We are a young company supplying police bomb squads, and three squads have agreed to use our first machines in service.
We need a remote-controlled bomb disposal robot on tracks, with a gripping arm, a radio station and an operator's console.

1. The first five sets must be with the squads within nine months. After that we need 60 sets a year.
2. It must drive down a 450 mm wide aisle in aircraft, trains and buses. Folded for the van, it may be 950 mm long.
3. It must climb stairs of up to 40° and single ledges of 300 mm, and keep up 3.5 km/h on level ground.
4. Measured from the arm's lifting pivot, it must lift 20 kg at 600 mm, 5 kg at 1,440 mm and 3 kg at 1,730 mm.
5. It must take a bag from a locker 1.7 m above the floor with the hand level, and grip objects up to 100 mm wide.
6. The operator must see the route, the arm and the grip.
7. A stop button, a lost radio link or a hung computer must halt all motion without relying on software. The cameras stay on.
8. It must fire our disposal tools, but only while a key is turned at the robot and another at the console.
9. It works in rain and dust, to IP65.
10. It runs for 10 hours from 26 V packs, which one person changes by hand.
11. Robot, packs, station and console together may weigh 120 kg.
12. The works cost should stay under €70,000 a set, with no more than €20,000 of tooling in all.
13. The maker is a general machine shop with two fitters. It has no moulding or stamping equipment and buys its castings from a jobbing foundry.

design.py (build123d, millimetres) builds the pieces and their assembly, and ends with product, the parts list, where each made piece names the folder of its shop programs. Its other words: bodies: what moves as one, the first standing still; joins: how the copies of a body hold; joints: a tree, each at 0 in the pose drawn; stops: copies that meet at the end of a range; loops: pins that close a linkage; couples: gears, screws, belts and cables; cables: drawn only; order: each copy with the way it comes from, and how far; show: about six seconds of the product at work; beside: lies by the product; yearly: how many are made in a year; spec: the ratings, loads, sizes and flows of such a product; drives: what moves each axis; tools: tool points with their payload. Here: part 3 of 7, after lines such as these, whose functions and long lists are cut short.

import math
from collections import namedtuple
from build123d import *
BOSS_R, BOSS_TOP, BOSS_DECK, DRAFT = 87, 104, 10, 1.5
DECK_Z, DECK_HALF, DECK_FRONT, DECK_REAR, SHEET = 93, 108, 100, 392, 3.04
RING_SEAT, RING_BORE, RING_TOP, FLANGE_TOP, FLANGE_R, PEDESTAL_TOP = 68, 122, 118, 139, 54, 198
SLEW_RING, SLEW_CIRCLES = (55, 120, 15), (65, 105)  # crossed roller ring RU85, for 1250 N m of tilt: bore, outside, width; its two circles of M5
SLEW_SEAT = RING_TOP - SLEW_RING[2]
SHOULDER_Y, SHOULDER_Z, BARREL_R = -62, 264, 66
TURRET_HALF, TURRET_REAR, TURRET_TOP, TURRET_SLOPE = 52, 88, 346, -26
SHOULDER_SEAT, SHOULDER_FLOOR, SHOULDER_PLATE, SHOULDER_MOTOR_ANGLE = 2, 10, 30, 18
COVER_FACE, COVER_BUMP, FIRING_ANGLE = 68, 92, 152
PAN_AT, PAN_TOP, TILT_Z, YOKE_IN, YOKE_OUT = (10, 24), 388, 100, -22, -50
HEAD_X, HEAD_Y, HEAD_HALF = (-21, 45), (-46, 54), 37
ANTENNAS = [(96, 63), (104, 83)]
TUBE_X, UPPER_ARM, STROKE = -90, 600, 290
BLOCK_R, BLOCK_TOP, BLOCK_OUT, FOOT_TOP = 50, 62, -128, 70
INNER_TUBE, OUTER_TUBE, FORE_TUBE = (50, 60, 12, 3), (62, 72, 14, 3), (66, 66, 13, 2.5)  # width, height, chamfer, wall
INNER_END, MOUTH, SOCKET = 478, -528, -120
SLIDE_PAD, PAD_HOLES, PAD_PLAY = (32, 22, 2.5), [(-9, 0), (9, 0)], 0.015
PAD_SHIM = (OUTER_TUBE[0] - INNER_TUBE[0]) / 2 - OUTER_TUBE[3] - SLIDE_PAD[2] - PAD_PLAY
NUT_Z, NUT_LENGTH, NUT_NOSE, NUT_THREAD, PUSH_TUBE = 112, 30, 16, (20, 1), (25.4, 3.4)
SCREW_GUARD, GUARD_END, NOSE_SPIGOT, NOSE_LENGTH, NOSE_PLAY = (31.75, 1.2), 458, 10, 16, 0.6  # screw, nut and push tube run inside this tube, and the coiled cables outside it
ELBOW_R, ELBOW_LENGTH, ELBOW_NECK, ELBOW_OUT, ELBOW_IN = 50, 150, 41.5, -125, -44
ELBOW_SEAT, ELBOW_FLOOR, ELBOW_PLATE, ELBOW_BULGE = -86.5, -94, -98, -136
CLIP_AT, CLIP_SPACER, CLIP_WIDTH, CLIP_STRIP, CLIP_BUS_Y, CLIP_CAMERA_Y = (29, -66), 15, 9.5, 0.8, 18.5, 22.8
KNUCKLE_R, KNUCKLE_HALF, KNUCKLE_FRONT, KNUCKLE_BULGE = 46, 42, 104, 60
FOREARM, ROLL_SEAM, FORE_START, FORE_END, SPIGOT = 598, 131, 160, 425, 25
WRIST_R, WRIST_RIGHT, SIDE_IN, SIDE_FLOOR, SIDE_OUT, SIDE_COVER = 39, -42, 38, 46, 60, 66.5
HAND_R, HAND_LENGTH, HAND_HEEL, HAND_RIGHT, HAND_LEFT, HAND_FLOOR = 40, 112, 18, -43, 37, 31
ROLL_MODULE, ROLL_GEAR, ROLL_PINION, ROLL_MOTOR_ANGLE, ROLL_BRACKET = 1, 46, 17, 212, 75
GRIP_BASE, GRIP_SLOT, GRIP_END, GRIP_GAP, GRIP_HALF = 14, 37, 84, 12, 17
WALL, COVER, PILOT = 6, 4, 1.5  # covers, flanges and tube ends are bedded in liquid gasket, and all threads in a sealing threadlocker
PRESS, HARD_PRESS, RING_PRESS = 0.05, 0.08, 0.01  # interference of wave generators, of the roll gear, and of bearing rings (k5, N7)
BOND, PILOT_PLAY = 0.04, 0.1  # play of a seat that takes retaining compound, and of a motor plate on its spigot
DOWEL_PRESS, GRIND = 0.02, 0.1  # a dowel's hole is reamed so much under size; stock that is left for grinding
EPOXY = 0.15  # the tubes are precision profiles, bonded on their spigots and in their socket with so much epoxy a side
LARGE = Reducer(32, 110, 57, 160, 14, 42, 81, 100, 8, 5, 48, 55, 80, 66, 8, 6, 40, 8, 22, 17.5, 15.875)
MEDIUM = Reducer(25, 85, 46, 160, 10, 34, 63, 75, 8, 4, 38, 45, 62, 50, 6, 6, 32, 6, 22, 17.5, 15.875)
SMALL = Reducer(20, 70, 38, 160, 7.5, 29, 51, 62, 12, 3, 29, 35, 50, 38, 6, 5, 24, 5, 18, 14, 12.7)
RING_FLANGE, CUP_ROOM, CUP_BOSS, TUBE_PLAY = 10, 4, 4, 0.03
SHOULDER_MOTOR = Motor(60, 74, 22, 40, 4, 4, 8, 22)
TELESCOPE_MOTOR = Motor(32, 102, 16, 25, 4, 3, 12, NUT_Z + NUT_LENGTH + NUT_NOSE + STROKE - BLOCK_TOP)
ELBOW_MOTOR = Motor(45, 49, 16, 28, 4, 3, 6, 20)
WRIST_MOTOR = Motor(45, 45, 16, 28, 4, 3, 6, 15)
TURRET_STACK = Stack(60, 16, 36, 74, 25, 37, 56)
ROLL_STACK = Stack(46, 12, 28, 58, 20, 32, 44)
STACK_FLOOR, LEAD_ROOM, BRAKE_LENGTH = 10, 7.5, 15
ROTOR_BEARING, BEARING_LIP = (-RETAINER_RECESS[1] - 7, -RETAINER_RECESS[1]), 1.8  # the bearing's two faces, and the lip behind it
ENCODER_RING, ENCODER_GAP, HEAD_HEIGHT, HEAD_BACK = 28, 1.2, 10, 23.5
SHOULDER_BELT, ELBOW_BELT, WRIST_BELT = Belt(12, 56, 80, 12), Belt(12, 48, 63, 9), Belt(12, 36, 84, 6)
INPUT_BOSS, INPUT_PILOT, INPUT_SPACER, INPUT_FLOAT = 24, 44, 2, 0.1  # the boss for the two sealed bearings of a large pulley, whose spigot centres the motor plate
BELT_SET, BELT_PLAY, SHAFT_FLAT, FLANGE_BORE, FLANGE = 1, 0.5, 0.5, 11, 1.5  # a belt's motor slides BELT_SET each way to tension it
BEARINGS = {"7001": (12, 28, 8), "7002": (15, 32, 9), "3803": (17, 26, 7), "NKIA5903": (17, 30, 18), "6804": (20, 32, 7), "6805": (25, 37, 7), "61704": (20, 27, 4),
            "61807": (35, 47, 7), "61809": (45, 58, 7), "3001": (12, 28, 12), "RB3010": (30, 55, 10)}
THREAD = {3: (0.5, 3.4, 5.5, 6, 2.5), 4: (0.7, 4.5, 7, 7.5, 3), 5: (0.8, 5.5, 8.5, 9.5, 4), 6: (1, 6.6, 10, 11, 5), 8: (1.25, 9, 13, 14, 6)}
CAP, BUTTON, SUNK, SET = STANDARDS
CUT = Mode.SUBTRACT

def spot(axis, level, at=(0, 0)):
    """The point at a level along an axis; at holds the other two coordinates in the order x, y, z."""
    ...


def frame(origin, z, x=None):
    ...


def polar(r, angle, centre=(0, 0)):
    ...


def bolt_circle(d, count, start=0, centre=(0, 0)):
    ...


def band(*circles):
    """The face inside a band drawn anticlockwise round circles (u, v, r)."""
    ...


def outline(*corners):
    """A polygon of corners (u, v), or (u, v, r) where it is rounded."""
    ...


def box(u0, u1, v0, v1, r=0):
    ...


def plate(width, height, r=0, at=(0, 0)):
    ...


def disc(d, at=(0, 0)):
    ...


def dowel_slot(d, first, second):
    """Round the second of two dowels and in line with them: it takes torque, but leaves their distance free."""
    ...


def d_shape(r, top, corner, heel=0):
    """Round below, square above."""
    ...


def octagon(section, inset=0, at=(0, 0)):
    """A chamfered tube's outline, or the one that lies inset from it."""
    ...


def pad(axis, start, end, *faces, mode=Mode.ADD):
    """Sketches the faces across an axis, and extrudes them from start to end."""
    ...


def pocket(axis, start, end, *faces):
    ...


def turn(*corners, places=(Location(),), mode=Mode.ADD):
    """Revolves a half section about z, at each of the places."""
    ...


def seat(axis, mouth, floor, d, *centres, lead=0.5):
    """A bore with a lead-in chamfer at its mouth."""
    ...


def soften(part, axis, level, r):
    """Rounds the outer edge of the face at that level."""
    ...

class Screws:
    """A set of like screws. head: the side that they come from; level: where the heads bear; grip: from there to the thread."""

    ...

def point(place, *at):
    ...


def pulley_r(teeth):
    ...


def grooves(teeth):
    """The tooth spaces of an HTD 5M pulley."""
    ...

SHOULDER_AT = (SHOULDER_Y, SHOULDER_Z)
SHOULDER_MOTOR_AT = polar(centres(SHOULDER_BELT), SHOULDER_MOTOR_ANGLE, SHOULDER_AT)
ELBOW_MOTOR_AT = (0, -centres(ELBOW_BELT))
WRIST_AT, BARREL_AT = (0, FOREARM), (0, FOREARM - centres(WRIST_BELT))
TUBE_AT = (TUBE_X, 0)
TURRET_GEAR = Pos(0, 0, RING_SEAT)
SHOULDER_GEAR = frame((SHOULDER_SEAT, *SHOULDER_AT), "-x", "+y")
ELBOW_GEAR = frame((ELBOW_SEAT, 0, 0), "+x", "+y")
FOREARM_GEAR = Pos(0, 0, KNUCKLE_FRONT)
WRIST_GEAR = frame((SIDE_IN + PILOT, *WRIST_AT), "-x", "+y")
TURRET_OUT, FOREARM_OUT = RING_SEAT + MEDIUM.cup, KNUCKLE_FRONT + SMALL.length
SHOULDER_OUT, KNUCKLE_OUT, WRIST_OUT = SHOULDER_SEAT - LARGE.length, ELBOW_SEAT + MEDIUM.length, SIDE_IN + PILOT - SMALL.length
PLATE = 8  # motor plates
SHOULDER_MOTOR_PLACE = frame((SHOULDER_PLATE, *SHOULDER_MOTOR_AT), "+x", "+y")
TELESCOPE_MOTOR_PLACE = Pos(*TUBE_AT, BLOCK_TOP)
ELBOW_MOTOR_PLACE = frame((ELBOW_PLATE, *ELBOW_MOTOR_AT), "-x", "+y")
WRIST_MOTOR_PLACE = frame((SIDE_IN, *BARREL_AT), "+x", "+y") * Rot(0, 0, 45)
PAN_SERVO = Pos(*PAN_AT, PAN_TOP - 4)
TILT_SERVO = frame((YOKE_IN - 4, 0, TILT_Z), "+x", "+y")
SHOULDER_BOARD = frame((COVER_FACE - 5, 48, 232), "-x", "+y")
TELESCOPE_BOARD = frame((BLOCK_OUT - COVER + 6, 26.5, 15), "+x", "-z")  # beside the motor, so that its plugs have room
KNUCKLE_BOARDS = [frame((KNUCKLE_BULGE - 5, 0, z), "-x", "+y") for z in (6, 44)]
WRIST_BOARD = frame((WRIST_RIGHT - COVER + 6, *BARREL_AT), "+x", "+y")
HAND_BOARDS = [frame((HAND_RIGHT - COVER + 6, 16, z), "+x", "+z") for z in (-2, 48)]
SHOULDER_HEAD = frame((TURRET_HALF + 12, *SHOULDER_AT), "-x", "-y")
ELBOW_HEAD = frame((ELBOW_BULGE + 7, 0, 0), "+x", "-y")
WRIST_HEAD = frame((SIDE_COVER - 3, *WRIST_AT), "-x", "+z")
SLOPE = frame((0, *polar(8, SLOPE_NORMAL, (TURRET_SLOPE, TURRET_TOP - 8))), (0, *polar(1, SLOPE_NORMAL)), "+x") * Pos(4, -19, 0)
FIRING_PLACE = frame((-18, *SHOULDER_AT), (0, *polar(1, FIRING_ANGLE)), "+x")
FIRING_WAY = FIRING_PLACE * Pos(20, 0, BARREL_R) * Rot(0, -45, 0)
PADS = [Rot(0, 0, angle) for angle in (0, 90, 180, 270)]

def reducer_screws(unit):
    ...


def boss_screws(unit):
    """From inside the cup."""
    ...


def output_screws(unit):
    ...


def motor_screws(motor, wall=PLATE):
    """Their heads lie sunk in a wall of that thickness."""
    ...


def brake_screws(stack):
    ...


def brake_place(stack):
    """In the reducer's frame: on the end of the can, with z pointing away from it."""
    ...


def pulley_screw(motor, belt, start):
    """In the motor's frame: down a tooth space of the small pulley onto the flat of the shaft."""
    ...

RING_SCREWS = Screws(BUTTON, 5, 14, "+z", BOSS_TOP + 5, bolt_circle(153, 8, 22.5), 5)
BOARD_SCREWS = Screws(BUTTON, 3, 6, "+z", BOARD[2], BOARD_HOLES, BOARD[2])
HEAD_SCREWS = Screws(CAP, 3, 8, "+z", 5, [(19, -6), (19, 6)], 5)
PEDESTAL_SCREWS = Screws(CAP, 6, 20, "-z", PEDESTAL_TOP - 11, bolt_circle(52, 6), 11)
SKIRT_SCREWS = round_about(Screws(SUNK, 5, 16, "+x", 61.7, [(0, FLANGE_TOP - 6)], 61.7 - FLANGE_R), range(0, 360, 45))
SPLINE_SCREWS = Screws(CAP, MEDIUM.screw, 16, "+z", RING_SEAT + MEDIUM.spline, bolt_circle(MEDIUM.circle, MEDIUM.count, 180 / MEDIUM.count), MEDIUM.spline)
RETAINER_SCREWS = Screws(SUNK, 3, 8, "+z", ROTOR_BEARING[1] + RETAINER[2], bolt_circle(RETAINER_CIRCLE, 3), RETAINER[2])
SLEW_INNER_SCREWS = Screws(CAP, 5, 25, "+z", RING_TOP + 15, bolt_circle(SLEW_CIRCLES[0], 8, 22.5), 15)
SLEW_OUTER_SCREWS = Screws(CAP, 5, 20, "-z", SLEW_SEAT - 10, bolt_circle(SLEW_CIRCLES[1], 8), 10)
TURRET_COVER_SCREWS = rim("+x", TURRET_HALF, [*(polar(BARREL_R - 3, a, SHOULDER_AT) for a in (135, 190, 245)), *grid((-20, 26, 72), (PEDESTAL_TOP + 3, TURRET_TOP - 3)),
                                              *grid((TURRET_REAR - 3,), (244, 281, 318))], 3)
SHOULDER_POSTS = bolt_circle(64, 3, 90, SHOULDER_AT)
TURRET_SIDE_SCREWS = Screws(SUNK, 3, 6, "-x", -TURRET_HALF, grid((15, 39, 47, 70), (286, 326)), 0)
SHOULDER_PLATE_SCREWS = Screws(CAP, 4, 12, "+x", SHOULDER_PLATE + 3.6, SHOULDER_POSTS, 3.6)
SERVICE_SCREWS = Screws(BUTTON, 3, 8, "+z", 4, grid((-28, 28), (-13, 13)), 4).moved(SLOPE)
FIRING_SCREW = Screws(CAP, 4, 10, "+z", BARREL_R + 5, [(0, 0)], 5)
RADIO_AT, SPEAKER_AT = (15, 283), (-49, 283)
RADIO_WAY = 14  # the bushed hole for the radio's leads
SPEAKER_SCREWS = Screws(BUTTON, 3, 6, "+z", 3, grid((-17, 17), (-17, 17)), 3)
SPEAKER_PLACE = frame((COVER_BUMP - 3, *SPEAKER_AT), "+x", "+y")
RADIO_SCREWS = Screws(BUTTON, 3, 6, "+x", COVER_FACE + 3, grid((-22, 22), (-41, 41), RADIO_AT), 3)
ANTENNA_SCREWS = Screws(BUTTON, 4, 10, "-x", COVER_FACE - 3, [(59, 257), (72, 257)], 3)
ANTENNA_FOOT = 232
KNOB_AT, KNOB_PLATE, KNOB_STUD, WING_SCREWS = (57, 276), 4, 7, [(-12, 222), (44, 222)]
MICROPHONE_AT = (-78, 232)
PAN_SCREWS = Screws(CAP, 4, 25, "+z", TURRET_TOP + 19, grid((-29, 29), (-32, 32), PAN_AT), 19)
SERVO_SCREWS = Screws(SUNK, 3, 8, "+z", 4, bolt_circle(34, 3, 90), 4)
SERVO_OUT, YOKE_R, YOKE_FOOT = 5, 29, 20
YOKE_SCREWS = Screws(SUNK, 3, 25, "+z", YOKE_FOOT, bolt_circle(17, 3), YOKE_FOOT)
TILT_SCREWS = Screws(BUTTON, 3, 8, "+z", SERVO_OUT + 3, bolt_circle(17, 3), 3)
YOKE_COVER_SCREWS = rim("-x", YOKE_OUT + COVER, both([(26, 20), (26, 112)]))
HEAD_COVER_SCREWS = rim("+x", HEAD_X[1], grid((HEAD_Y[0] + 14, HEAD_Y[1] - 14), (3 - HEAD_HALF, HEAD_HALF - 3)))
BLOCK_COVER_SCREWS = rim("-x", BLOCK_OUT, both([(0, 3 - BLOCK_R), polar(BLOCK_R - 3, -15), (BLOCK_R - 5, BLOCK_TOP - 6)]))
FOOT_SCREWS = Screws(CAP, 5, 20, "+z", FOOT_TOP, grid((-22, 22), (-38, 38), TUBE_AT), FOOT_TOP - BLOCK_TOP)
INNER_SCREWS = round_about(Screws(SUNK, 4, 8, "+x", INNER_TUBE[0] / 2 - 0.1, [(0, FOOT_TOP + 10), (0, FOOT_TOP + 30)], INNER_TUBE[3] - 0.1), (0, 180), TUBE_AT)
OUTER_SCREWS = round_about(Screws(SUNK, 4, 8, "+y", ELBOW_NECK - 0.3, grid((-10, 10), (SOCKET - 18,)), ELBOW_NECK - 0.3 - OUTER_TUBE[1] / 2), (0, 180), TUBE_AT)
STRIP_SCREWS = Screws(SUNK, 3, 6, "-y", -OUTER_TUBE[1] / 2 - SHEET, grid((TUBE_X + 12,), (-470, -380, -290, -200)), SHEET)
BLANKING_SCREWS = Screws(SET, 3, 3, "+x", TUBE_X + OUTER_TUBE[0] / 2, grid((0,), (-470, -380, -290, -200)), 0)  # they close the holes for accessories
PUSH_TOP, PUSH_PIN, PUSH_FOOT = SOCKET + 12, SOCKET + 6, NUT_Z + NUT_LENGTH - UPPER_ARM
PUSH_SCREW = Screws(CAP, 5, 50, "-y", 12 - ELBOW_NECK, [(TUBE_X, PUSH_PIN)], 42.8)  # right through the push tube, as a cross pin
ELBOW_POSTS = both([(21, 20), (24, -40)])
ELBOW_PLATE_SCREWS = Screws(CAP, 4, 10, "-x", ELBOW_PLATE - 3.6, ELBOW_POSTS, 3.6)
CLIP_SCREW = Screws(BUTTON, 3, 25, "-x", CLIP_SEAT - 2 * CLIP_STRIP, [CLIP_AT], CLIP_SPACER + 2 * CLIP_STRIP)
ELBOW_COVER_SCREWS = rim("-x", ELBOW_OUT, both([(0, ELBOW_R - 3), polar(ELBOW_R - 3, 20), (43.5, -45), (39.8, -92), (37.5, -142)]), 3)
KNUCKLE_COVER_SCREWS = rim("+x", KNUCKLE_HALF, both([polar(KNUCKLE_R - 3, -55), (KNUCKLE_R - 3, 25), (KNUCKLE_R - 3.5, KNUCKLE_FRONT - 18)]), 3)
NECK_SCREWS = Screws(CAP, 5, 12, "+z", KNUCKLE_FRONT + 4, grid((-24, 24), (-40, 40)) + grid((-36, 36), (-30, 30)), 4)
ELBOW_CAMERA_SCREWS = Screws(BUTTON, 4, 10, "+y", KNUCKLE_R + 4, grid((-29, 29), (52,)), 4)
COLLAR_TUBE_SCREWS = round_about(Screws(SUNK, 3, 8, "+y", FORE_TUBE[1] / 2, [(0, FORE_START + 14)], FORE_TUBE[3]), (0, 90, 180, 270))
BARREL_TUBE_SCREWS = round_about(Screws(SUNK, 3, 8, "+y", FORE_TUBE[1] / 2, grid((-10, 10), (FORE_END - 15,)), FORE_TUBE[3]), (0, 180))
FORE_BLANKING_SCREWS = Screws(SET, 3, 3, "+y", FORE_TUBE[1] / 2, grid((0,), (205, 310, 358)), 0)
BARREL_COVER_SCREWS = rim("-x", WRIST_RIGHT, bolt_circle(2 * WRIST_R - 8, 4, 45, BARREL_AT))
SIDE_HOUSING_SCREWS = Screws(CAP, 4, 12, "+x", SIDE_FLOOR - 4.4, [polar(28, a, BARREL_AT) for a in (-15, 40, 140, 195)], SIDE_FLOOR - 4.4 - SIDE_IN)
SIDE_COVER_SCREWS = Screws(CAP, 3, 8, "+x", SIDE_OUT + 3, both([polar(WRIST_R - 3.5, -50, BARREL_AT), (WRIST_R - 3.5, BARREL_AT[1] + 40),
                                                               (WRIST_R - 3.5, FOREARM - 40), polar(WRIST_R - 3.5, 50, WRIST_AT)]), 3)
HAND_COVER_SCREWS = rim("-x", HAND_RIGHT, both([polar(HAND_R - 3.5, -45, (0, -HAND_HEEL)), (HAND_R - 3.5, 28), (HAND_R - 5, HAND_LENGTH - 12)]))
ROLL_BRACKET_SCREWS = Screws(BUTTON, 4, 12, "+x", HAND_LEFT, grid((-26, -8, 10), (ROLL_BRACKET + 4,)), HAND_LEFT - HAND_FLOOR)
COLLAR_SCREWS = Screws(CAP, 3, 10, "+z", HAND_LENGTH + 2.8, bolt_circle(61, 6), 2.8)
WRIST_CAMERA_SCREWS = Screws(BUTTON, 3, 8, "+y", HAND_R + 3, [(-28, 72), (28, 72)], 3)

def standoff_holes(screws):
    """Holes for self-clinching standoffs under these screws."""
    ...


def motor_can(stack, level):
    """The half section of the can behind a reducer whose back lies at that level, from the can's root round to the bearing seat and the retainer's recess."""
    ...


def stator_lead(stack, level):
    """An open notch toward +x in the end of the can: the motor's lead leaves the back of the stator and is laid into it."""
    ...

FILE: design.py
def make_turret_ring():
    spigot, seat_r, under = RING_BORE / 2 - 0.08, SLEW_RING[1] / 2 + 0.01, SLEW_SEAT - SLEW_OUTER_SCREWS.grip
    with BuildPart() as ring:
        turn((MEDIUM.d / 2, RING_SEAT), (MEDIUM.d / 2, SLEW_SEAT - 1, 0.5), (45, SLEW_SEAT - 1), (45, SLEW_SEAT), (seat_r, SLEW_SEAT), (seat_r, RING_TOP, 0.5),
             (66, RING_TOP, 1), (66, 114), (71, 114, 1), (71, BOSS_TOP + 5), (82, BOSS_TOP + 5, 1), (82, BOSS_TOP),
             (spigot, BOSS_TOP), (spigot, under, 1), (47, under), (47, RING_SEAT - STACK_FLOOR, 1), *motor_can(TURRET_STACK, RING_SEAT))
        stator_lead(TURRET_STACK, RING_SEAT)
        RING_SCREWS.clear()
        SLEW_OUTER_SCREWS.clear()
        SPLINE_SCREWS.tap()
        RETAINER_SCREWS.moved(TURRET_GEAR).tap()
        brake_screws(TURRET_STACK).moved(TURRET_GEAR * brake_place(TURRET_STACK)).tap()
    return ring.part


def rotor_shaft(unit, stack):
    r, end = stack.journal / 2, brake_place(stack).position.Z - 9
    bore, (back, collar) = unit.way / 2, ROTOR_BEARING
    with BuildPart() as shaft:
        turn((bore, end), (r - 0.5, end, 0.5), (r - 0.5, back - 1), (r + RING_PRESS / 2, back - 0.5), (r + RING_PRESS / 2, collar), (r + 1.8, collar), (r + 1.8, 2),
             (unit.bore / 2 + PRESS / 2, 2), (unit.bore / 2 + PRESS / 2, 10, 0.5), (bore, 10))
    return shaft.part


def make_turret_rotor_shaft():
    return rotor_shaft(MEDIUM, TURRET_STACK)


def make_forearm_rotor_shaft():
    return rotor_shaft(SMALL, ROLL_STACK)


def make_turret_flange():  # stands on the slewing ring, and reaches through it to the gear's cup
    bore, spigot = (MEDIUM.tube + TUBE_PLAY) / 2, SLEW_RING[0] / 2 - 0.01
    with BuildPart() as flange:
        turn((bore, TURRET_OUT, 0.3), (spigot, TURRET_OUT, 0.5), (spigot, RING_TOP), (40, RING_TOP), (40, RING_TOP + 5), (FLANGE_R - 0.02, RING_TOP + 5, 0.5), (FLANGE_R - 0.02, FLANGE_TOP, 1),
             (24, FLANGE_TOP, 1), (24, RING_TOP + 2), (bore, RING_TOP + 2, 1))
        SLEW_INNER_SCREWS.clear(sunk=FLANGE_TOP - RING_TOP - SLEW_INNER_SCREWS.grip)
        boss_screws(MEDIUM).moved(TURRET_GEAR).tap()
        SKIRT_SCREWS.tap()
    return flange.part


def reducer_sleeve(unit):
    with BuildPart() as spacer:
        bore, r, end = (unit.cup_d + CUP_ROOM) / 2, unit.d / 2 - 0.1, unit.seat - RING_FLANGE
        turn((bore, unit.spline, 0.3), (r, unit.spline, 0.3), (r, end, 0.3), (bore, end, 0.3))
        reducer_screws(unit).clear()
    return spacer.part


def make_large_reducer_sleeve():
    return reducer_sleeve(LARGE)


def make_medium_reducer_sleeve():
    return reducer_sleeve(MEDIUM)


def make_small_reducer_sleeve():
    return reducer_sleeve(SMALL)


def make_pedestal():
    with BuildPart() as pedestal:
        turn((FLANGE_R, RING_TOP + 1, 0.5), (62, RING_TOP + 1, 0.5), (62, FLANGE_TOP + 4), (52, 164), (43, 176), (43, PEDESTAL_TOP), (17.98, PEDESTAL_TOP), (17.98, PEDESTAL_TOP + 3, 0.5), (12, PEDESTAL_TOP + 3, 0.5),
             (12, PEDESTAL_TOP - 11), (36, PEDESTAL_TOP - 11), (36, 174), (46, 161), (51, FLANGE_TOP + 6), (51, FLANGE_TOP), (FLANGE_R, FLANGE_TOP))
        PEDESTAL_SCREWS.clear()
        SKIRT_SCREWS.clear(sunk=0.3, beyond=1)
    return pedestal.part


def turret_face(inset=0):
    r = max(8 - inset, 4)
    return band((*SHOULDER_AT, BARREL_R - inset), (TURRET_REAR - inset - r, PEDESTAL_TOP + inset + r, r), (TURRET_REAR - inset - r, TURRET_TOP - inset - r, r), (TURRET_SLOPE, TURRET_TOP - inset - r, r))


def input_boss(floor, level, gear_level, at, face):
    """Stands on the floor behind a reducer, with a bearing seat in each end; the one at the gear is cut in one holding with the circular spline's seat."""
    (_, d, width), out = BEARINGS["6805"], math.copysign(1, level - floor)
    end = level + out * PLATE
    pad("x", floor, level, face)
    turn((0, 0), (INPUT_PILOT / 2, 0), (INPUT_PILOT / 2, PLATE, 0.4), (0, PLATE), places=[frame(spot("x", level, at), (out, 0, 0))])
    pocket("x", gear_level, end, disc(d - 4, at))
    seat("x", gear_level, gear_level + out * (width + INPUT_FLOAT), d - RING_PRESS, at, lead=0.3)
    seat("x", end, end - out * width, d - RING_PRESS, at, lead=0.3)

def make_turret_housing():
    rear, top, floor = TURRET_REAR - WALL, TURRET_TOP - WALL, PEDESTAL_TOP + 17
    with BuildPart() as housing:
        pad("x", -TURRET_HALF, TURRET_HALF, turret_face())
        soften(housing, "x", -TURRET_HALF, 2)
        pocket("x", SHOULDER_FLOOR, TURRET_HALF, band((SHOULDER_Y - 3, SHOULDER_Z + 4, 53), (SHOULDER_Y - 20, floor + 11, 12), (rear - 12, floor + 12, 12), (rear - 12, top - 12, 12), (TURRET_SLOPE + 2, top - 12, 12)))
        pocket("x", WALL - TURRET_HALF, SHOULDER_FLOOR, box(2, rear, floor, top, 12))
        seat("x", -TURRET_HALF, SHOULDER_SEAT, LARGE.d, SHOULDER_AT)
        input_boss(SHOULDER_FLOOR, SHOULDER_PLATE, SHOULDER_SEAT, SHOULDER_AT, band(*[circle for at in SHOULDER_POSTS for circle in ((*at, 6), (*SHOULDER_AT, INPUT_BOSS))]))
        seat("z", PEDESTAL_TOP, PEDESTAL_TOP + 4, 36)
        pocket("z", PEDESTAL_TOP, floor + 23, disc(22, (3, 0)))
        pocket("z", TURRET_TOP, top, disc(12, PAN_AT))
        turn((0, -16), (2.25, -16), (2.25, 4), (0, 4), places=[FIRING_WAY], mode=CUT)  # firing line
        reducer_screws(LARGE).moved(SHOULDER_GEAR).tap(through=SHOULDER_FLOOR - SHOULDER_SEAT)
        TURRET_SIDE_SCREWS.sink()
        TURRET_SIDE_SCREWS.tap(through=WALL)
        for screws in (PEDESTAL_SCREWS, PAN_SCREWS, TURRET_COVER_SCREWS, SHOULDER_PLATE_SCREWS, SERVICE_SCREWS, FIRING_SCREW.moved(FIRING_PLACE)):
            screws.tap()
    return housing.part


def motor_slots(motor, place, axis_at, start, end):
    """The slots in which a belt's motor slides to tension it; the screws' heads lie sunk at the end side."""
    at = point(place, 0, 0, 0)[1:]
    lean = math.degrees(math.atan2(at[1] - axis_at[1], at[0] - axis_at[0]))
    holes = [point(hole, 0, 0, 0)[1:] for hole in motor_screws(motor).moved(place).places]

    def slot(centre, width):
        return band(*[(*polar(side * BELT_SET, lean, centre), width / 2) for side in (-1, 1)])

    pocket("x", start, end, slot(at, motor.pilot + 0.1), *[slot(hole, THREAD[motor.screw][1]) for hole in holes])
    pocket("x", end, end + math.copysign(motor.screw + 0.4, start - end), *[slot(hole, THREAD[motor.screw][3]) for hole in holes])


def motor_plate(start, end, axis_at, motor, motor_place, screws, face):
    """Carries a belt's motor, and sits on the spigot of the boss; the belt runs at the end side."""
    with BuildPart() as carrier:
        pad("x", start, end, face)
        seat("x", start, end, INPUT_PILOT + PILOT_PLAY, axis_at)
        motor_slots(motor, motor_place, axis_at, start, end)
        screws.clear(sunk=4.4)
    return carrier.part


def make_shoulder_motor_plate():
    return motor_plate(SHOULDER_PLATE, SHOULDER_PLATE + PLATE, SHOULDER_AT, SHOULDER_MOTOR, SHOULDER_MOTOR_PLACE, SHOULDER_PLATE_SCREWS,
                       band((*SHOULDER_AT, 39), (*SHOULDER_MOTOR_AT, 28)))


def make_elbow_motor_plate():
    with BuildPart() as carrier:
        add(motor_plate(ELBOW_PLATE, ELBOW_PLATE - PLATE, (0, 0), ELBOW_MOTOR, ELBOW_MOTOR_PLACE, ELBOW_PLATE_SCREWS,
                        band((0, 0, 35), (-24, -40, 7), (*ELBOW_MOTOR_AT, 19), (*CLIP_AT, 5))))
        CLIP_SCREW.tap(through=PLATE)
    return carrier.part


def large_pulley(unit, belt, journal, bearing, wheel):
    """In the reducer's frame: a hollow shaft that is pressed into the wave generator. Its bearing and its wheel lie so far behind the reducer; the journal runs on under the spacer."""
    r, bore, tip = (journal + RING_PRESS) / 2, unit.way / 2, unit.bore / 2 + PRESS / 2
    with BuildPart() as pulley:
        turn((bore, 10), (tip, 10, 0.5), (tip, 2), (r, 2, 0.4), (r, -bearing), (r + 1.5, -bearing), (r + 1.5, -wheel),
             (pulley_r(belt.large), -wheel), (pulley_r(belt.large), -wheel - belt.width), (bore, -wheel - belt.width))
        pocket("z", -wheel, -wheel - belt.width, *grooves(belt.large))
        if belt.large > 40:
            hole = round(pulley_r(belt.large) - 21)
            pocket("z", -wheel, -wheel - belt.width, *[disc(hole, at) for at in bolt_circle(hole + 32, 6)])
    return pulley.part


def make_shoulder_pulley():
    bearing = SHOULDER_PLATE + PLATE - SHOULDER_SEAT
    return large_pulley(LARGE, SHOULDER_BELT, 25, bearing, bearing + 2)


def make_elbow_pulley():
    bearing = ELBOW_SEAT - ELBOW_PLATE + PLATE
    return large_pulley(MEDIUM, ELBOW_BELT, 25, bearing, bearing + 2)


def make_wrist_pulley():
    bearing = SIDE_FLOOR - SIDE_IN - PILOT
    return large_pulley(SMALL, WRIST_BELT, 20, bearing, bearing + 1)


# The motor, the belt, and how far from the motor's face the belt runs
BELT_STAGES = {"Shoulder": (SHOULDER_MOTOR, SHOULDER_BELT, PLATE + 2), "Elbow": (ELBOW_MOTOR, ELBOW_BELT, PLATE + 2), "Wrist": (WRIST_MOTOR, WRIST_BELT, PLATE + 1)}


def small_pulley(motor, belt, start):
    """One flange is turned with it; the other is bonded on its stub."""
    r, end, stub = pulley_r(belt.small), start + belt.width + BELT_PLAY, (FLANGE_BORE - BOND) / 2
    with BuildPart() as pulley:
        turn((motor.shaft / 2, start - 0.8, 0.3), (r + 2, start - 0.8), (r + 2, start), (r, start), (r, end), (stub, end), (stub, end + FLANGE), (motor.shaft / 2, end + FLANGE))
        pocket("z", start, end, *grooves(belt.small))
        pulley_screw(motor, belt, start).tap(through=8)
    return pulley.part


def make_shoulder_motor_pulley():
    return small_pulley(*BELT_STAGES["Shoulder"])


def make_elbow_motor_pulley():
    return small_pulley(*BELT_STAGES["Elbow"])


def make_wrist_motor_pulley():
    return small_pulley(*BELT_STAGES["Wrist"])


def make_pulley_flange():
    with BuildPart() as flange:
        turn((FLANGE_BORE / 2, 0), (9.5, 0), (11, 0.4), (11, FLANGE), (FLANGE_BORE / 2, FLANGE))
    return flange.part


# The guard tubes turn with the outputs, keep the cables off the fast shafts and carry the encoder rings: gear, how far behind it they end.
# They are ground tube, bonded while a jig holds their free end true
GUARDS = {"Turret": (MEDIUM, BRAKE_LENGTH + HEAD_HEIGHT - brake_place(TURRET_STACK).position.Z), "Shoulder": (LARGE, TURRET_HALF + 5 - SHOULDER_SEAT),
          "Elbow": (MEDIUM, ELBOW_SEAT - ELBOW_HEAD.position.X - 7), "Forearm": (SMALL, BRAKE_LENGTH + HEAD_HEIGHT - brake_place(ROLL_STACK).position.Z),
          "Wrist": (SMALL, SIDE_COVER - 10 - SIDE_IN - PILOT)}
GUARD_WALL = 0.9


def guard_tube(joint):
    unit, behind = GUARDS[joint]
    with BuildPart() as tube:
        pad("z", -behind, RING_TOP - RING_SEAT if joint == "Turret" else unit.length - 0.5, disc(unit.tube) - disc(unit.tube - 2 * GUARD_WALL))
    return tube.part


def make_turret_guard_tube():
    return guard_tube("Turret")


def make_shoulder_guard_tube():
    return guard_tube("Shoulder")


def make_elbow_guard_tube():
    return guard_tube("Elbow")


def make_forearm_guard_tube():
    return guard_tube("Forearm")


def make_wrist_guard_tube():
    return guard_tube("Wrist")


def bosses(screws, height):
    """Bosses under these screws, tapped through the cover."""
    turn((0, -screws.grip), (3.5, -screws.grip), (3.5, -screws.grip - height), (0, -screws.grip - height), places=screws.places)


def turret_bump(inset):
    return band((SHOULDER_Y - 3, SHOULDER_Z - 2, 52 - inset), (-28, 220, 10 - inset), (-28, 304, 10 - inset))


def make_turret_cover():
    with BuildPart() as cover:
        pad("x", TURRET_HALF, TURRET_HALF + 3, turret_face())
        pad("x", TURRET_HALF, COVER_FACE, turret_face(6.5))
        soften(cover, "x", COVER_FACE, 2)
        pad("x", COVER_FACE, COVER_BUMP, turret_bump(0))
        soften(cover, "x", COVER_BUMP, 4)
        pocket("x", TURRET_HALF, COVER_FACE - 3, turret_face(9.5))
        pocket("x", TURRET_HALF, COVER_BUMP - 3, turret_bump(3))
        pad("x", SHOULDER_HEAD.position.X, COVER_BUMP - 3, plate(9, 21, 4, (SHOULDER_Y - 19, SHOULDER_Z)))
        bosses(BOARD_SCREWS.moved(SHOULDER_BOARD), 2)
        pocket("x", COVER_BUMP - 3, COVER_BUMP, *[disc(2, at) for ring in range(5) for at in bolt_circle(7.5 * ring, max(6 * ring, 1), 0, SPEAKER_AT)], disc(2, MICROPHONE_AT))
        pocket("x", COVER_FACE - 3, COVER_FACE, disc(RADIO_WAY, RADIO_AT), disc(5, KNOB_AT), *[disc(4, at) for at in WING_SCREWS])
        TURRET_COVER_SCREWS.clear()
        ANTENNA_SCREWS.clear()
        SPEAKER_SCREWS.moved(SPEAKER_PLACE).clear()
        RADIO_SCREWS.tap(through=3)
        BOARD_SCREWS.moved(SHOULDER_BOARD).tap(through=5)
        HEAD_SCREWS.moved(SHOULDER_HEAD).tap()
    return cover.part


def make_antenna_bracket():
    with BuildPart() as bracket:
        pad("z", ANTENNA_FOOT - 18, ANTENNA_FOOT, outline((COVER_FACE, 52), (107, 52, 6), (115, 94, 8), (COVER_FACE, 94, 4)))
        pad("x", COVER_FACE, COVER_FACE + 13, outline((52, ANTENNA_FOOT - 2), (86, ANTENNA_FOOT - 2), (86, ANTENNA_FOOT), (79, ANTENNA_FOOT, 5), (79, 264), (52, 264)))
        pad("x", COVER_FACE, COVER_FACE + KNOB_PLATE, outline((52, 256), (79, 256), (79, 289, 3), (44, 289, 6), (44, 264, 2.5), (52, 264, 5)))
        pocket("x", COVER_FACE, COVER_FACE + KNOB_PLATE, disc(5.5, KNOB_AT))
        pocket("z", ANTENNA_FOOT - 18, ANTENNA_FOOT, *[disc(8, at) for at in ANTENNAS])
        ANTENNA_SCREWS.tap()
    return bracket.part


def make_service_lid():
    with BuildPart() as lid:
        pad("z", 0, 4, plate(68, 36, 5))
        soften(lid, "z", 4, 1)
        SERVICE_SCREWS.moved(SLOPE.inverse()).clear()
    return lid.part


# ---------------------------------------------------------------- pan and tilt head

def make_pan_base():
    with BuildPart() as base:
        pad("z", TURRET_TOP, PAN_TOP, plate(72, 78, 4, PAN_AT))
        soften(base, "z", PAN_TOP, 2)
        pocket("z", TURRET_TOP, PAN_TOP - 4, plate(48, 66, 8, PAN_AT))
        pocket("z", PAN_TOP - 4, PAN_TOP, disc(25, PAN_AT))
        PAN_SCREWS.clear(sunk=PAN_TOP - TURRET_TOP - PAN_SCREWS.grip)
        SERVO_SCREWS.moved(PAN_SERVO).clear()
    return base.part


def yoke_face():
    return outline((-YOKE_R, 6), (YOKE_R, 6), (YOKE_R, TILT_Z + YOKE_R, 10), (-YOKE_R, TILT_Z + YOKE_R, 10))


def make_camera_yoke():
    with BuildPart() as yoke:
        pad("z", 0, YOKE_FOOT, disc(2 * YOKE_R))
        pad("z", 6, YOKE_FOOT, box(YOKE_IN, 0, -YOKE_R, YOKE_R))
        pad("x", YOKE_OUT + COVER, YOKE_IN, yoke_face())
        pocket("x", YOKE_OUT, YOKE_IN - 4, box(-23, 23, 24, TILT_Z + 23, 6))
        pocket("x", YOKE_OUT, YOKE_IN - 8, box(-16, 16, 9, 30, 4))
        pocket("x", YOKE_IN - 4, YOKE_IN, disc(25, (0, TILT_Z)))
        pocket("z", 0, YOKE_FOOT - 2.5, disc(9))
        pocket("x", YOKE_IN - 9, 0, disc(7, (0, 13)))
        YOKE_SCREWS.clear()
        SERVO_SCREWS.moved(TILT_SERVO).clear()
        YOKE_COVER_SCREWS.tap()
    return yoke.part


def flat_cover(start, face, screws, boards=()):
    """A cover with a rounded edge on the right side of a housing."""
    with BuildPart() as cover:
        pad("x", start, start - COVER, face)
        soften(cover, "x", start - COVER, 1)
        screws.clear()
        if boards:
            standoff_holes(BOARD_SCREWS.moved(*boards))
    return cover.part


def make_yoke_cover():
    return flat_cover(YOKE_OUT + COVER, yoke_face(), YOKE_COVER_SCREWS)


def head_face(inset=0, r=5):
    return box(HEAD_Y[0] + inset, HEAD_Y[1] - inset, inset - HEAD_HALF, HEAD_HALF - inset, r)


HEAD_MID = sum(HEAD_X) / 2 + 2


def make_camera_head():
    with BuildPart() as head:
        pad("x", *HEAD_X, head_face())
        pad("x", HEAD_MID - 17, HEAD_MID + 17, outline((-34, HEAD_HALF - 1), (40, HEAD_HALF - 1), (40, HEAD_HALF + 1), (3, HEAD_HALF + 9, 90), (-34, HEAD_HALF + 1)))
        pocket("z", HEAD_HALF, HEAD_HALF + 10, *[plate(3.4, 90, 0, (HEAD_MID + 5.2 * k, 0)) for k in (-2.5, -1.5, -0.5, 0.5, 1.5, 2.5)])
        pad("x", HEAD_MID - 17, HEAD_MID + 17, outline((HEAD_Y[1] - 1, -26), (HEAD_Y[1] + 1, -26), (HEAD_Y[1] + 7, 0, 70), (HEAD_Y[1] + 1, 26), (HEAD_Y[1] - 1, 26)),
            outline((6, 1 - HEAD_HALF), (6, -HEAD_HALF - 6, 4), (30, -HEAD_HALF - 6, 8), (44, -HEAD_HALF - 1), (44, 1 - HEAD_HALF)))
        pocket("x", HEAD_X[0] + 3, HEAD_X[1], head_face(WALL, 7))
        seat("y", HEAD_Y[0], HEAD_Y[0] + WALL, 42, (HEAD_MID, 0))
        pocket("x", HEAD_X[0], HEAD_X[0] + 3, disc(8))
        TILT_SCREWS.moved(Pos(0, 0, -TILT_Z) * TILT_SERVO).clear()
        HEAD_COVER_SCREWS.tap()
    return head.part


def make_camera_head_cover():
    with BuildPart() as cover:
        pad("x", HEAD_X[1], HEAD_X[1] + COVER, head_face())
        soften(cover, "x", HEAD_X[1] + COVER, 1)
        pad("x", HEAD_X[1] + COVER, HEAD_X[1] + COVER + 3, *[plate(1.6, 54, 0.7, (2 + 4.2 * k, 0)) for k in range(-6, 7)])
        HEAD_COVER_SCREWS.clear()
    return cover.part


# ---------------------------------------------------------------- upper arm

def output_seat(unit, place, level, sign, at=(0, 0)):
    """Recess, cable way and screw holes in the wall of a link that is screwed to an output whose face lies at that level of x."""
    seat("x", level - sign * PILOT, level, unit.out_d, at, lead=0.3)
    pocket("x", level, level + sign * 7, disc(round(unit.tube) + 4, at))
    output_screws(unit).moved(place).clear()


def make_shoulder_block():
    with BuildPart() as block:
        pad("x", BLOCK_OUT, SHOULDER_OUT + PILOT, d_shape(BLOCK_R, BLOCK_TOP, 3))
        pocket("x", BLOCK_OUT, SHOULDER_OUT - 7, d_shape(BLOCK_R - WALL, BLOCK_TOP - 18, 9))
        output_seat(LARGE, Pos(0, -SHOULDER_Y, -SHOULDER_Z) * SHOULDER_GEAR, SHOULDER_OUT, -1)
        pocket("z", BLOCK_TOP, BLOCK_TOP - 18, band((*TUBE_AT, 17), (TUBE_X + 3, 21, 6), (TUBE_X - 3, 21, 6)))
        FOOT_SCREWS.tap()
        BLOCK_COVER_SCREWS.tap()
    return block.part


def make_shoulder_cover():
    return flat_cover(BLOCK_OUT, d_shape(BLOCK_R, BLOCK_TOP, 3), BLOCK_COVER_SCREWS, [TELESCOPE_BOARD])


def make_tube_foot():
    with BuildPart() as foot:
        pad("z", BLOCK_TOP, FOOT_TOP, plate(70, 90, 9, TUBE_AT))
        pad("z", FOOT_TOP, FOOT_TOP + 40, octagon(INNER_TUBE, INNER_TUBE[3] + EPOXY, TUBE_AT))
        pocket("z", FOOT_TOP, FOOT_TOP + 40, band((*TUBE_AT, SCREW_GUARD[0] / 2 + EPOXY), (TUBE_X + 3, 19.5, 5.5), (TUBE_X - 3, 19.5, 5.5)))
        seat("z", BLOCK_TOP, FOOT_TOP, TELESCOPE_MOTOR.pilot, TUBE_AT)
        pocket("z", BLOCK_TOP, FOOT_TOP, band((TUBE_X - 2.5, 20.5, 4.25), (TUBE_X + 2.5, 20.5, 4.25)))
        motor_screws(TELESCOPE_MOTOR).moved(TELESCOPE_MOTOR_PLACE).clear(sunk=3.4)
        FOOT_SCREWS.clear()
        INNER_SCREWS.tap(through=7)
    return foot.part


def tube_face(size, at=(0, 0)):
    return octagon(size, 0, at) - octagon(size, size[3], at)


def pad_places(size, z, inside):
    """A slide pad on each face of a tube; its z points away from that face. It lies across the wide flats and along the narrow ones."""
    reach = [size[k % 2] / 2 - (size[3] if inside else 0) for k in range(4)]
    return [Pos(*TUBE_AT) * side * frame((reach[k], 0, z), "-x" if inside else "+x", "+z" if k % 2 else "+y") for k, side in enumerate(PADS)]


MOUTH_PADS = pad_places(OUTER_TUBE, MOUTH + SLIDE_PAD[0] / 2, True)
END_PADS = pad_places(INNER_TUBE, INNER_END - SLIDE_PAD[0] / 2, False)
MOUTH_PEGS = Screws(SET, 4, 5, "-z", -OUTER_TUBE[3] + 0.5, PAD_HOLES, -0.5).moved(*MOUTH_PADS)  # set screws in the tubes' walls peg the pads
END_PEGS = Screws(SET, 4, 5, "+z", 2.5, PAD_HOLES, 2.5).moved(*END_PADS)


def make_inner_tube():
    with BuildPart() as tube:
        pad("z", FOOT_TOP, INNER_END, tube_face(INNER_TUBE, TUBE_AT))
        END_PEGS.tap(through=INNER_TUBE[3])
        INNER_SCREWS.clear(sunk=0.1)
    return tube.part


def make_outer_tube():
    with BuildPart() as tube:
        pad("z", MOUTH, SOCKET, tube_face(OUTER_TUBE, TUBE_AT))
        MOUTH_PEGS.tap(through=OUTER_TUBE[3])
        OUTER_SCREWS.tap(through=OUTER_TUBE[3])
        for screws in (STRIP_SCREWS, BLANKING_SCREWS):
            screws.tap(through=OUTER_TUBE[3])
    return tube.part


def make_cable_strip():
    with BuildPart() as strip:
        pad("y", -OUTER_TUBE[1] / 2, -OUTER_TUBE[1] / 2 - SHEET, box(TUBE_X + 6.5, TUBE_X + 17.5, -482, -188, 4))
        STRIP_SCREWS.clear()
    return strip.part


def pad_face():
    return (plate(*SLIDE_PAD[:2], 2) - [disc(4.1, at) for at in PAD_HOLES]).face()


def make_slide_pad():
    with BuildPart() as slide:
        pad("z", 0, SLIDE_PAD[2], pad_face())
    return slide.part


def make_pad_shim():
    with BuildPart() as shim:
        pad("z", 0, PAD_SHIM, pad_face())
    return shim.part


def make_wiper():
    """Drawn 0.3 into the inner tube, on which it presses."""
    with BuildPart() as wiper:
        pad("z", FOOT_TOP - UPPER_ARM, MOUTH, octagon(OUTER_TUBE, 0, TUBE_AT) - octagon(INNER_TUBE, 0.3, TUBE_AT))
    return wiper.part


def make_push_tube():
    with BuildPart() as tube:
        pad("z", PUSH_FOOT, PUSH_TOP, disc(PUSH_TUBE[0], TUBE_AT) - disc(PUSH_TUBE[0] - 2 * PUSH_TUBE[1], TUBE_AT))
        pocket("y", -PUSH_TUBE[0], PUSH_TUBE[0], disc(PUSH_SCREW.d + 0.1, (TUBE_X, PUSH_PIN)))
        thread, core, depth = NUT_THREAD[0] / 2, (NUT_THREAD[0] - NUT_THREAD[1]) / 2, NUT_NOSE + 2
        turn((0, 0), (thread, 0), (thread, depth), (core, depth), (core, depth + 3.6), (0, depth + 3.6 + 0.6 * core), places=[Pos(*TUBE_AT, PUSH_FOOT)], mode=CUT)
    return tube.part


def make_screw_guard():
    d, wall = SCREW_GUARD
    with BuildPart() as tube:
        pad("z", FOOT_TOP, GUARD_END, disc(d, TUBE_AT) - disc(d - 2 * wall, TUBE_AT))
    return tube.part


def make_guard_nose():  # steadies the guard on the push tube; its cone leads the turns of the cables onto the guard
    r, bore = SCREW_GUARD[0] / 2, (PUSH_TUBE[0] + NOSE_PLAY) / 2
    spigot = r - SCREW_GUARD[1] - EPOXY
    with BuildPart() as nose:
        turn((bore, -NOSE_SPIGOT, 0.5), (spigot, -NOSE_SPIGOT, 0.3), (spigot, 0), (r, 0), (r, 6), (bore + 0.8, NOSE_LENGTH), (bore, NOSE_LENGTH))
    return nose.part


def elbow_face():
    """A barrel that tapers to the neck of the tube's socket."""
    taper = band((0, 0, ELBOW_R), (-ELBOW_NECK, PUSH_TOP, 0), (ELBOW_NECK, PUSH_TOP, 0))
    return (taper + outline((-ELBOW_NECK, PUSH_TOP), (-ELBOW_NECK, -ELBOW_LENGTH, 3), (ELBOW_NECK, -ELBOW_LENGTH, 3), (ELBOW_NECK, PUSH_TOP))).face()


def make_elbow_housing():
    with BuildPart() as housing:
        pad("x", ELBOW_OUT, ELBOW_IN, elbow_face())
        pocket("x", ELBOW_OUT, ELBOW_FLOOR, band((0, 0, ELBOW_R - WALL), (-26, -97, 10), (26, -97, 10)))
        pad("x", ELBOW_FLOOR, ELBOW_PLATE, *[disc(10, at) for at in ELBOW_POSTS[2:]])
        pocket("x", ELBOW_FLOOR, ELBOW_IN - 4, plate(70, 52, 12, ELBOW_MOTOR_AT))
        seat("x", ELBOW_IN, ELBOW_SEAT, MEDIUM.d)
        input_boss(ELBOW_FLOOR, ELBOW_PLATE, ELBOW_SEAT, (0, 0), band(*[(*at, 5) for at in ELBOW_POSTS[:2]], (0, 0, INPUT_BOSS)))
        pocket("z", -ELBOW_LENGTH, SOCKET, octagon(OUTER_TUBE, -EPOXY, TUBE_AT))
        seat("z", SOCKET, PUSH_TOP, PUSH_TUBE[0] + 0.2, TUBE_AT)
        pocket("z", SOCKET, -100, disc(10, (TUBE_X - 9.5, 20)))
        reducer_screws(MEDIUM).moved(ELBOW_GEAR).tap(through=ELBOW_SEAT - ELBOW_FLOOR)
        OUTER_SCREWS.clear(sunk=0.3)
        PUSH_SCREW.clear(sunk=12)
        PUSH_SCREW.tap()
        ELBOW_PLATE_SCREWS.tap()
        ELBOW_COVER_SCREWS.tap()
    return housing.part


def elbow_bulge(inset):
    return band((0, 0, 34 - inset), (-16, -108, 12 - inset), (16, -108, 12 - inset))


def make_elbow_cover():
    with BuildPart() as cover:
        pad("x", ELBOW_OUT, ELBOW_OUT - 3, elbow_face())
        pad("x", ELBOW_OUT, ELBOW_BULGE, elbow_bulge(0))
        soften(cover, "x", ELBOW_BULGE, 4)
        pocket("x", ELBOW_OUT, ELBOW_BULGE + 3, elbow_bulge(3.5))
        pad("x", ELBOW_BULGE + 3, ELBOW_HEAD.position.X, plate(9, 21, 4, (-19, 0)))
        ELBOW_COVER_SCREWS.clear()
        HEAD_SCREWS.moved(ELBOW_HEAD).tap()
    return cover.part


# ---------------------------------------------------------------- forearm

def make_elbow_block():
    with BuildPart() as block:
        pad("x", -KNUCKLE_HALF, KNUCKLE_HALF, d_shape(KNUCKLE_R, KNUCKLE_FRONT, 1))
        pocket("x", KNUCKLE_OUT + 7, KNUCKLE_HALF, d_shape(KNUCKLE_R - WALL, KNUCKLE_FRONT - 14, 9))
        output_seat(MEDIUM, ELBOW_GEAR, KNUCKLE_OUT, 1)
        seat("z", KNUCKLE_FRONT, KNUCKLE_FRONT - STACK_FLOOR - 0.5, 72)
        pocket("z", KNUCKLE_FRONT, KNUCKLE_FRONT - 16, disc(ROLL_STACK.can + 3))
        pocket("y", KNUCKLE_R, KNUCKLE_R - WALL, disc(8, (0, 30)))
        NECK_SCREWS.tap()
        KNUCKLE_COVER_SCREWS.tap()
        ELBOW_CAMERA_SCREWS.tap(through=WALL)
    return block.part


def make_elbow_block_cover():
    with BuildPart() as cover:
        pad("x", KNUCKLE_HALF, KNUCKLE_HALF + 3, d_shape(KNUCKLE_R, KNUCKLE_FRONT, 1))
        pad("x", KNUCKLE_HALF, KNUCKLE_BULGE, d_shape(36, KNUCKLE_FRONT - 10, 7))
        soften(cover, "x", KNUCKLE_BULGE, 2)
        pocket("x", KNUCKLE_BULGE, KNUCKLE_BULGE - 1, plate(8, 16, 3.5, (0, 52)), disc(12, (12, -12)))
        pocket("x", KNUCKLE_HALF, KNUCKLE_BULGE - 3, d_shape(33, KNUCKLE_FRONT - 13, 4))
        bosses(BOARD_SCREWS.moved(*KNUCKLE_BOARDS), 2)
        BOARD_SCREWS.moved(*KNUCKLE_BOARDS).tap(through=5)
        KNUCKLE_COVER_SCREWS.clear()
    return cover.part


def roll_neck_blank():
    with BuildPart() as blank:
        turn((SMALL.d / 2, KNUCKLE_FRONT), (SMALL.d / 2, ROLL_SEAM, 0.5), (40, ROLL_SEAM, 0.5), (40, KNUCKLE_FRONT + 20), (58, KNUCKLE_FRONT + 6), (58, KNUCKLE_FRONT),
             (35.98, KNUCKLE_FRONT), (35.98, KNUCKLE_FRONT - STACK_FLOOR, 0.5), *motor_can(ROLL_STACK, KNUCKLE_FRONT))
    return blank.part


def make_roll_neck():
    with BuildPart() as neck:
        add(roll_neck_blank())
        pad("z", 0, FOREARM_OUT, plate(2 * KNUCKLE_HALF, 2 * KNUCKLE_R), mode=Mode.INTERSECT)
        stator_lead(ROLL_STACK, KNUCKLE_FRONT)
        NECK_SCREWS.clear(sunk=20)
        reducer_screws(SMALL).moved(FOREARM_GEAR).tap(through=STACK_FLOOR)
        RETAINER_SCREWS.moved(FOREARM_GEAR).tap()
        brake_screws(ROLL_STACK).moved(FOREARM_GEAR * brake_place(ROLL_STACK)).tap()
    return neck.part

def make_forearm_collar():
    with BuildPart() as collar:
        turn((8, FOREARM_OUT), (SMALL.out_d / 2, FOREARM_OUT), (SMALL.out_d / 2, FOREARM_OUT - PILOT, 0.3), (36, FOREARM_OUT - PILOT), (36, ROLL_SEAM + 1.5), (40, ROLL_SEAM + 1.5, 0.5),
             (40, FORE_START, 1), (8, FORE_START))
        pad("z", FORE_START, FORE_START + SPIGOT, octagon(FORE_TUBE, FORE_TUBE[3] + EPOXY))
        pocket("z", FOREARM_OUT + 7, FORE_START + SPIGOT, disc(49))
        output_screws(SMALL).moved(FOREARM_GEAR).clear()
        COLLAR_TUBE_SCREWS.tap(through=7)
    return collar.part


def make_forearm_tube():
    with BuildPart() as tube:
        pad("z", FORE_START, FORE_END, tube_face(FORE_TUBE))
        COLLAR_TUBE_SCREWS.clear()
        BARREL_TUBE_SCREWS.clear()
        FORE_BLANKING_SCREWS.tap(through=FORE_TUBE[3])
    return tube.part


WRIST_CABLE_AT = polar(29.5, 90, BARREL_AT)
WRIST_DOWELS = [polar(29, a, BARREL_AT) for a in (12, 168)]  # they take the hand's moment into the barrel


def make_wrist_barrel():
    with BuildPart() as barrel:
        pad("x", WRIST_RIGHT, SIDE_IN, disc(2 * WRIST_R, BARREL_AT))
        pocket("z", FORE_END - SPIGOT, FORE_END, plate(FORE_TUBE[0] + 0.2, 2 * WRIST_R))
        pad("z", FORE_END - SPIGOT, FORE_END, octagon(FORE_TUBE, FORE_TUBE[3] + EPOXY) & plate(49, FORE_TUBE[1]))
        pocket("x", WRIST_RIGHT, WRIST_RIGHT + 7, disc(61, BARREL_AT))
        pocket("x", WRIST_RIGHT, -15, plate(52, 34, 6, BARREL_AT))
        pocket("x", WRIST_RIGHT, SIDE_IN, disc(WRIST_MOTOR.d + 2 * BELT_SET + 0.5, BARREL_AT), band((*BARREL_AT, 12), (*WRIST_CABLE_AT, 5.7)))
        pocket("z", FORE_END - SPIGOT, BARREL_AT[1], plate(41, 48, 8))
        seat("x", SIDE_IN, SIDE_IN - 9, 6 - DOWEL_PRESS, *WRIST_DOWELS, lead=0.3)
        for screws in (BARREL_COVER_SCREWS, SIDE_HOUSING_SCREWS):
            screws.tap()
        BARREL_TUBE_SCREWS.tap(through=7)
    return barrel.part


def make_barrel_cover():
    return flat_cover(WRIST_RIGHT, disc(2 * WRIST_R, BARREL_AT), BARREL_COVER_SCREWS, [WRIST_BOARD])


def side_face(inset=0):
    return band((*BARREL_AT, WRIST_R - inset), (*WRIST_AT, WRIST_R - inset))


def make_side_housing():
    with BuildPart() as housing:
        pad("x", SIDE_IN, SIDE_OUT, side_face())
        pocket("x", SIDE_FLOOR, SIDE_OUT, side_face(WALL))
        seat("x", SIDE_IN, SIDE_IN + PILOT, SMALL.d, WRIST_AT, lead=0.3)
        seat("x", SIDE_FLOOR, SIDE_FLOOR - 4, 27 + BOND, WRIST_AT)
        pocket("x", SIDE_IN, SIDE_FLOOR, disc(24.5, WRIST_AT), disc(12, WRIST_CABLE_AT), disc(6, WRIST_DOWELS[0]), dowel_slot(6, *WRIST_DOWELS))
        motor_slots(WRIST_MOTOR, WRIST_MOTOR_PLACE, WRIST_AT, SIDE_IN, SIDE_FLOOR)
        SIDE_HOUSING_SCREWS.clear(sunk=4.4)
        reducer_screws(SMALL).moved(WRIST_GEAR).tap(through=SIDE_FLOOR - SIDE_IN - PILOT)
        SIDE_COVER_SCREWS.tap()
    return housing.part


def make_side_cover():
    with BuildPart() as cover:
        pad("x", SIDE_OUT, SIDE_COVER, side_face())
        soften(cover, "x", SIDE_COVER, 2)
        pocket("x", SIDE_OUT, SIDE_COVER - 3, side_face(8))
        SIDE_COVER_SCREWS.clear(sunk=3.5)
        HEAD_SCREWS.moved(WRIST_HEAD).tap(through=3)
    return cover.part


ELBOW_LENS, WRIST_LENS, GRIP_LENS = frame((0, KNUCKLE_R + 28, 88), "+z", "+x"), frame((0, HAND_R + 28, HAND_LENGTH), "+z", "+x"), frame((0, -GRIP_HALF - 19, 62), "+z", "+x")


def make_elbow_camera_case():
    _, y, z = ELBOW_LENS.position
    with BuildPart() as case:
        pad("z", z - 92, z, outline((-23, KNUCKLE_R), (23, KNUCKLE_R), (23, y + 23, 8), (-23, y + 23, 8)))
        pocket("z", z - 92, z, *[plate(3, 4, 0, (side * 23, KNUCKLE_R + 8)) for side in (-1, 1)])
        pad("y", KNUCKLE_R, KNUCKLE_R + 4, box(-35, 35, 42, 62))
        seat("z", z, z - 86, 34, (0, y))
        pocket("y", KNUCKLE_R, y - 12, disc(8, (0, 30)))
        ELBOW_CAMERA_SCREWS.clear()
    return case.part


# ---------------------------------------------------------------- hand and gripper

ROLL_BEARING, ROLL_SEAL = BEARINGS["RB3010"], (35, 42, 4)  # a crossed roller bearing for 170 N m of tilt, and the lip seal before it


def make_hand_housing():
    inside = HAND_R - WALL
    with BuildPart() as housing:
        pad("x", HAND_RIGHT, HAND_LEFT, d_shape(HAND_R, HAND_LENGTH, 2, HAND_HEEL))
        pocket("x", HAND_RIGHT, WRIST_OUT - 7, d_shape(inside, HAND_LENGTH - 17, 8.5, HAND_HEEL))
        pocket("x", HAND_RIGHT, HAND_FLOOR, box(-inside, inside, 40, HAND_LENGTH - 17, 8.5))
        pocket("x", WRIST_OUT + PILOT, HAND_LEFT, disc(SMALL.d + 1.5))
        output_seat(SMALL, Pos(0, 0, -FOREARM) * WRIST_GEAR, WRIST_OUT, -1)
        seat("z", HAND_LENGTH, HAND_LENGTH - ROLL_BEARING[2], ROLL_BEARING[1] + 0.02)
        pocket("z", HAND_LENGTH, HAND_LENGTH - 17, disc(ROLL_MODULE * (ROLL_GEAR + 2) + 1))
        pocket("y", HAND_R, inside, disc(8, (0, 58)))
        HAND_COVER_SCREWS.tap()
        COLLAR_SCREWS.tap()
        WRIST_CAMERA_SCREWS.tap(through=WALL)
        ROLL_BRACKET_SCREWS.clear()
    return housing.part


def make_hand_cover():
    return flat_cover(HAND_RIGHT, d_shape(HAND_R, HAND_LENGTH, 2, HAND_HEEL), HAND_COVER_SCREWS, HAND_BOARDS)
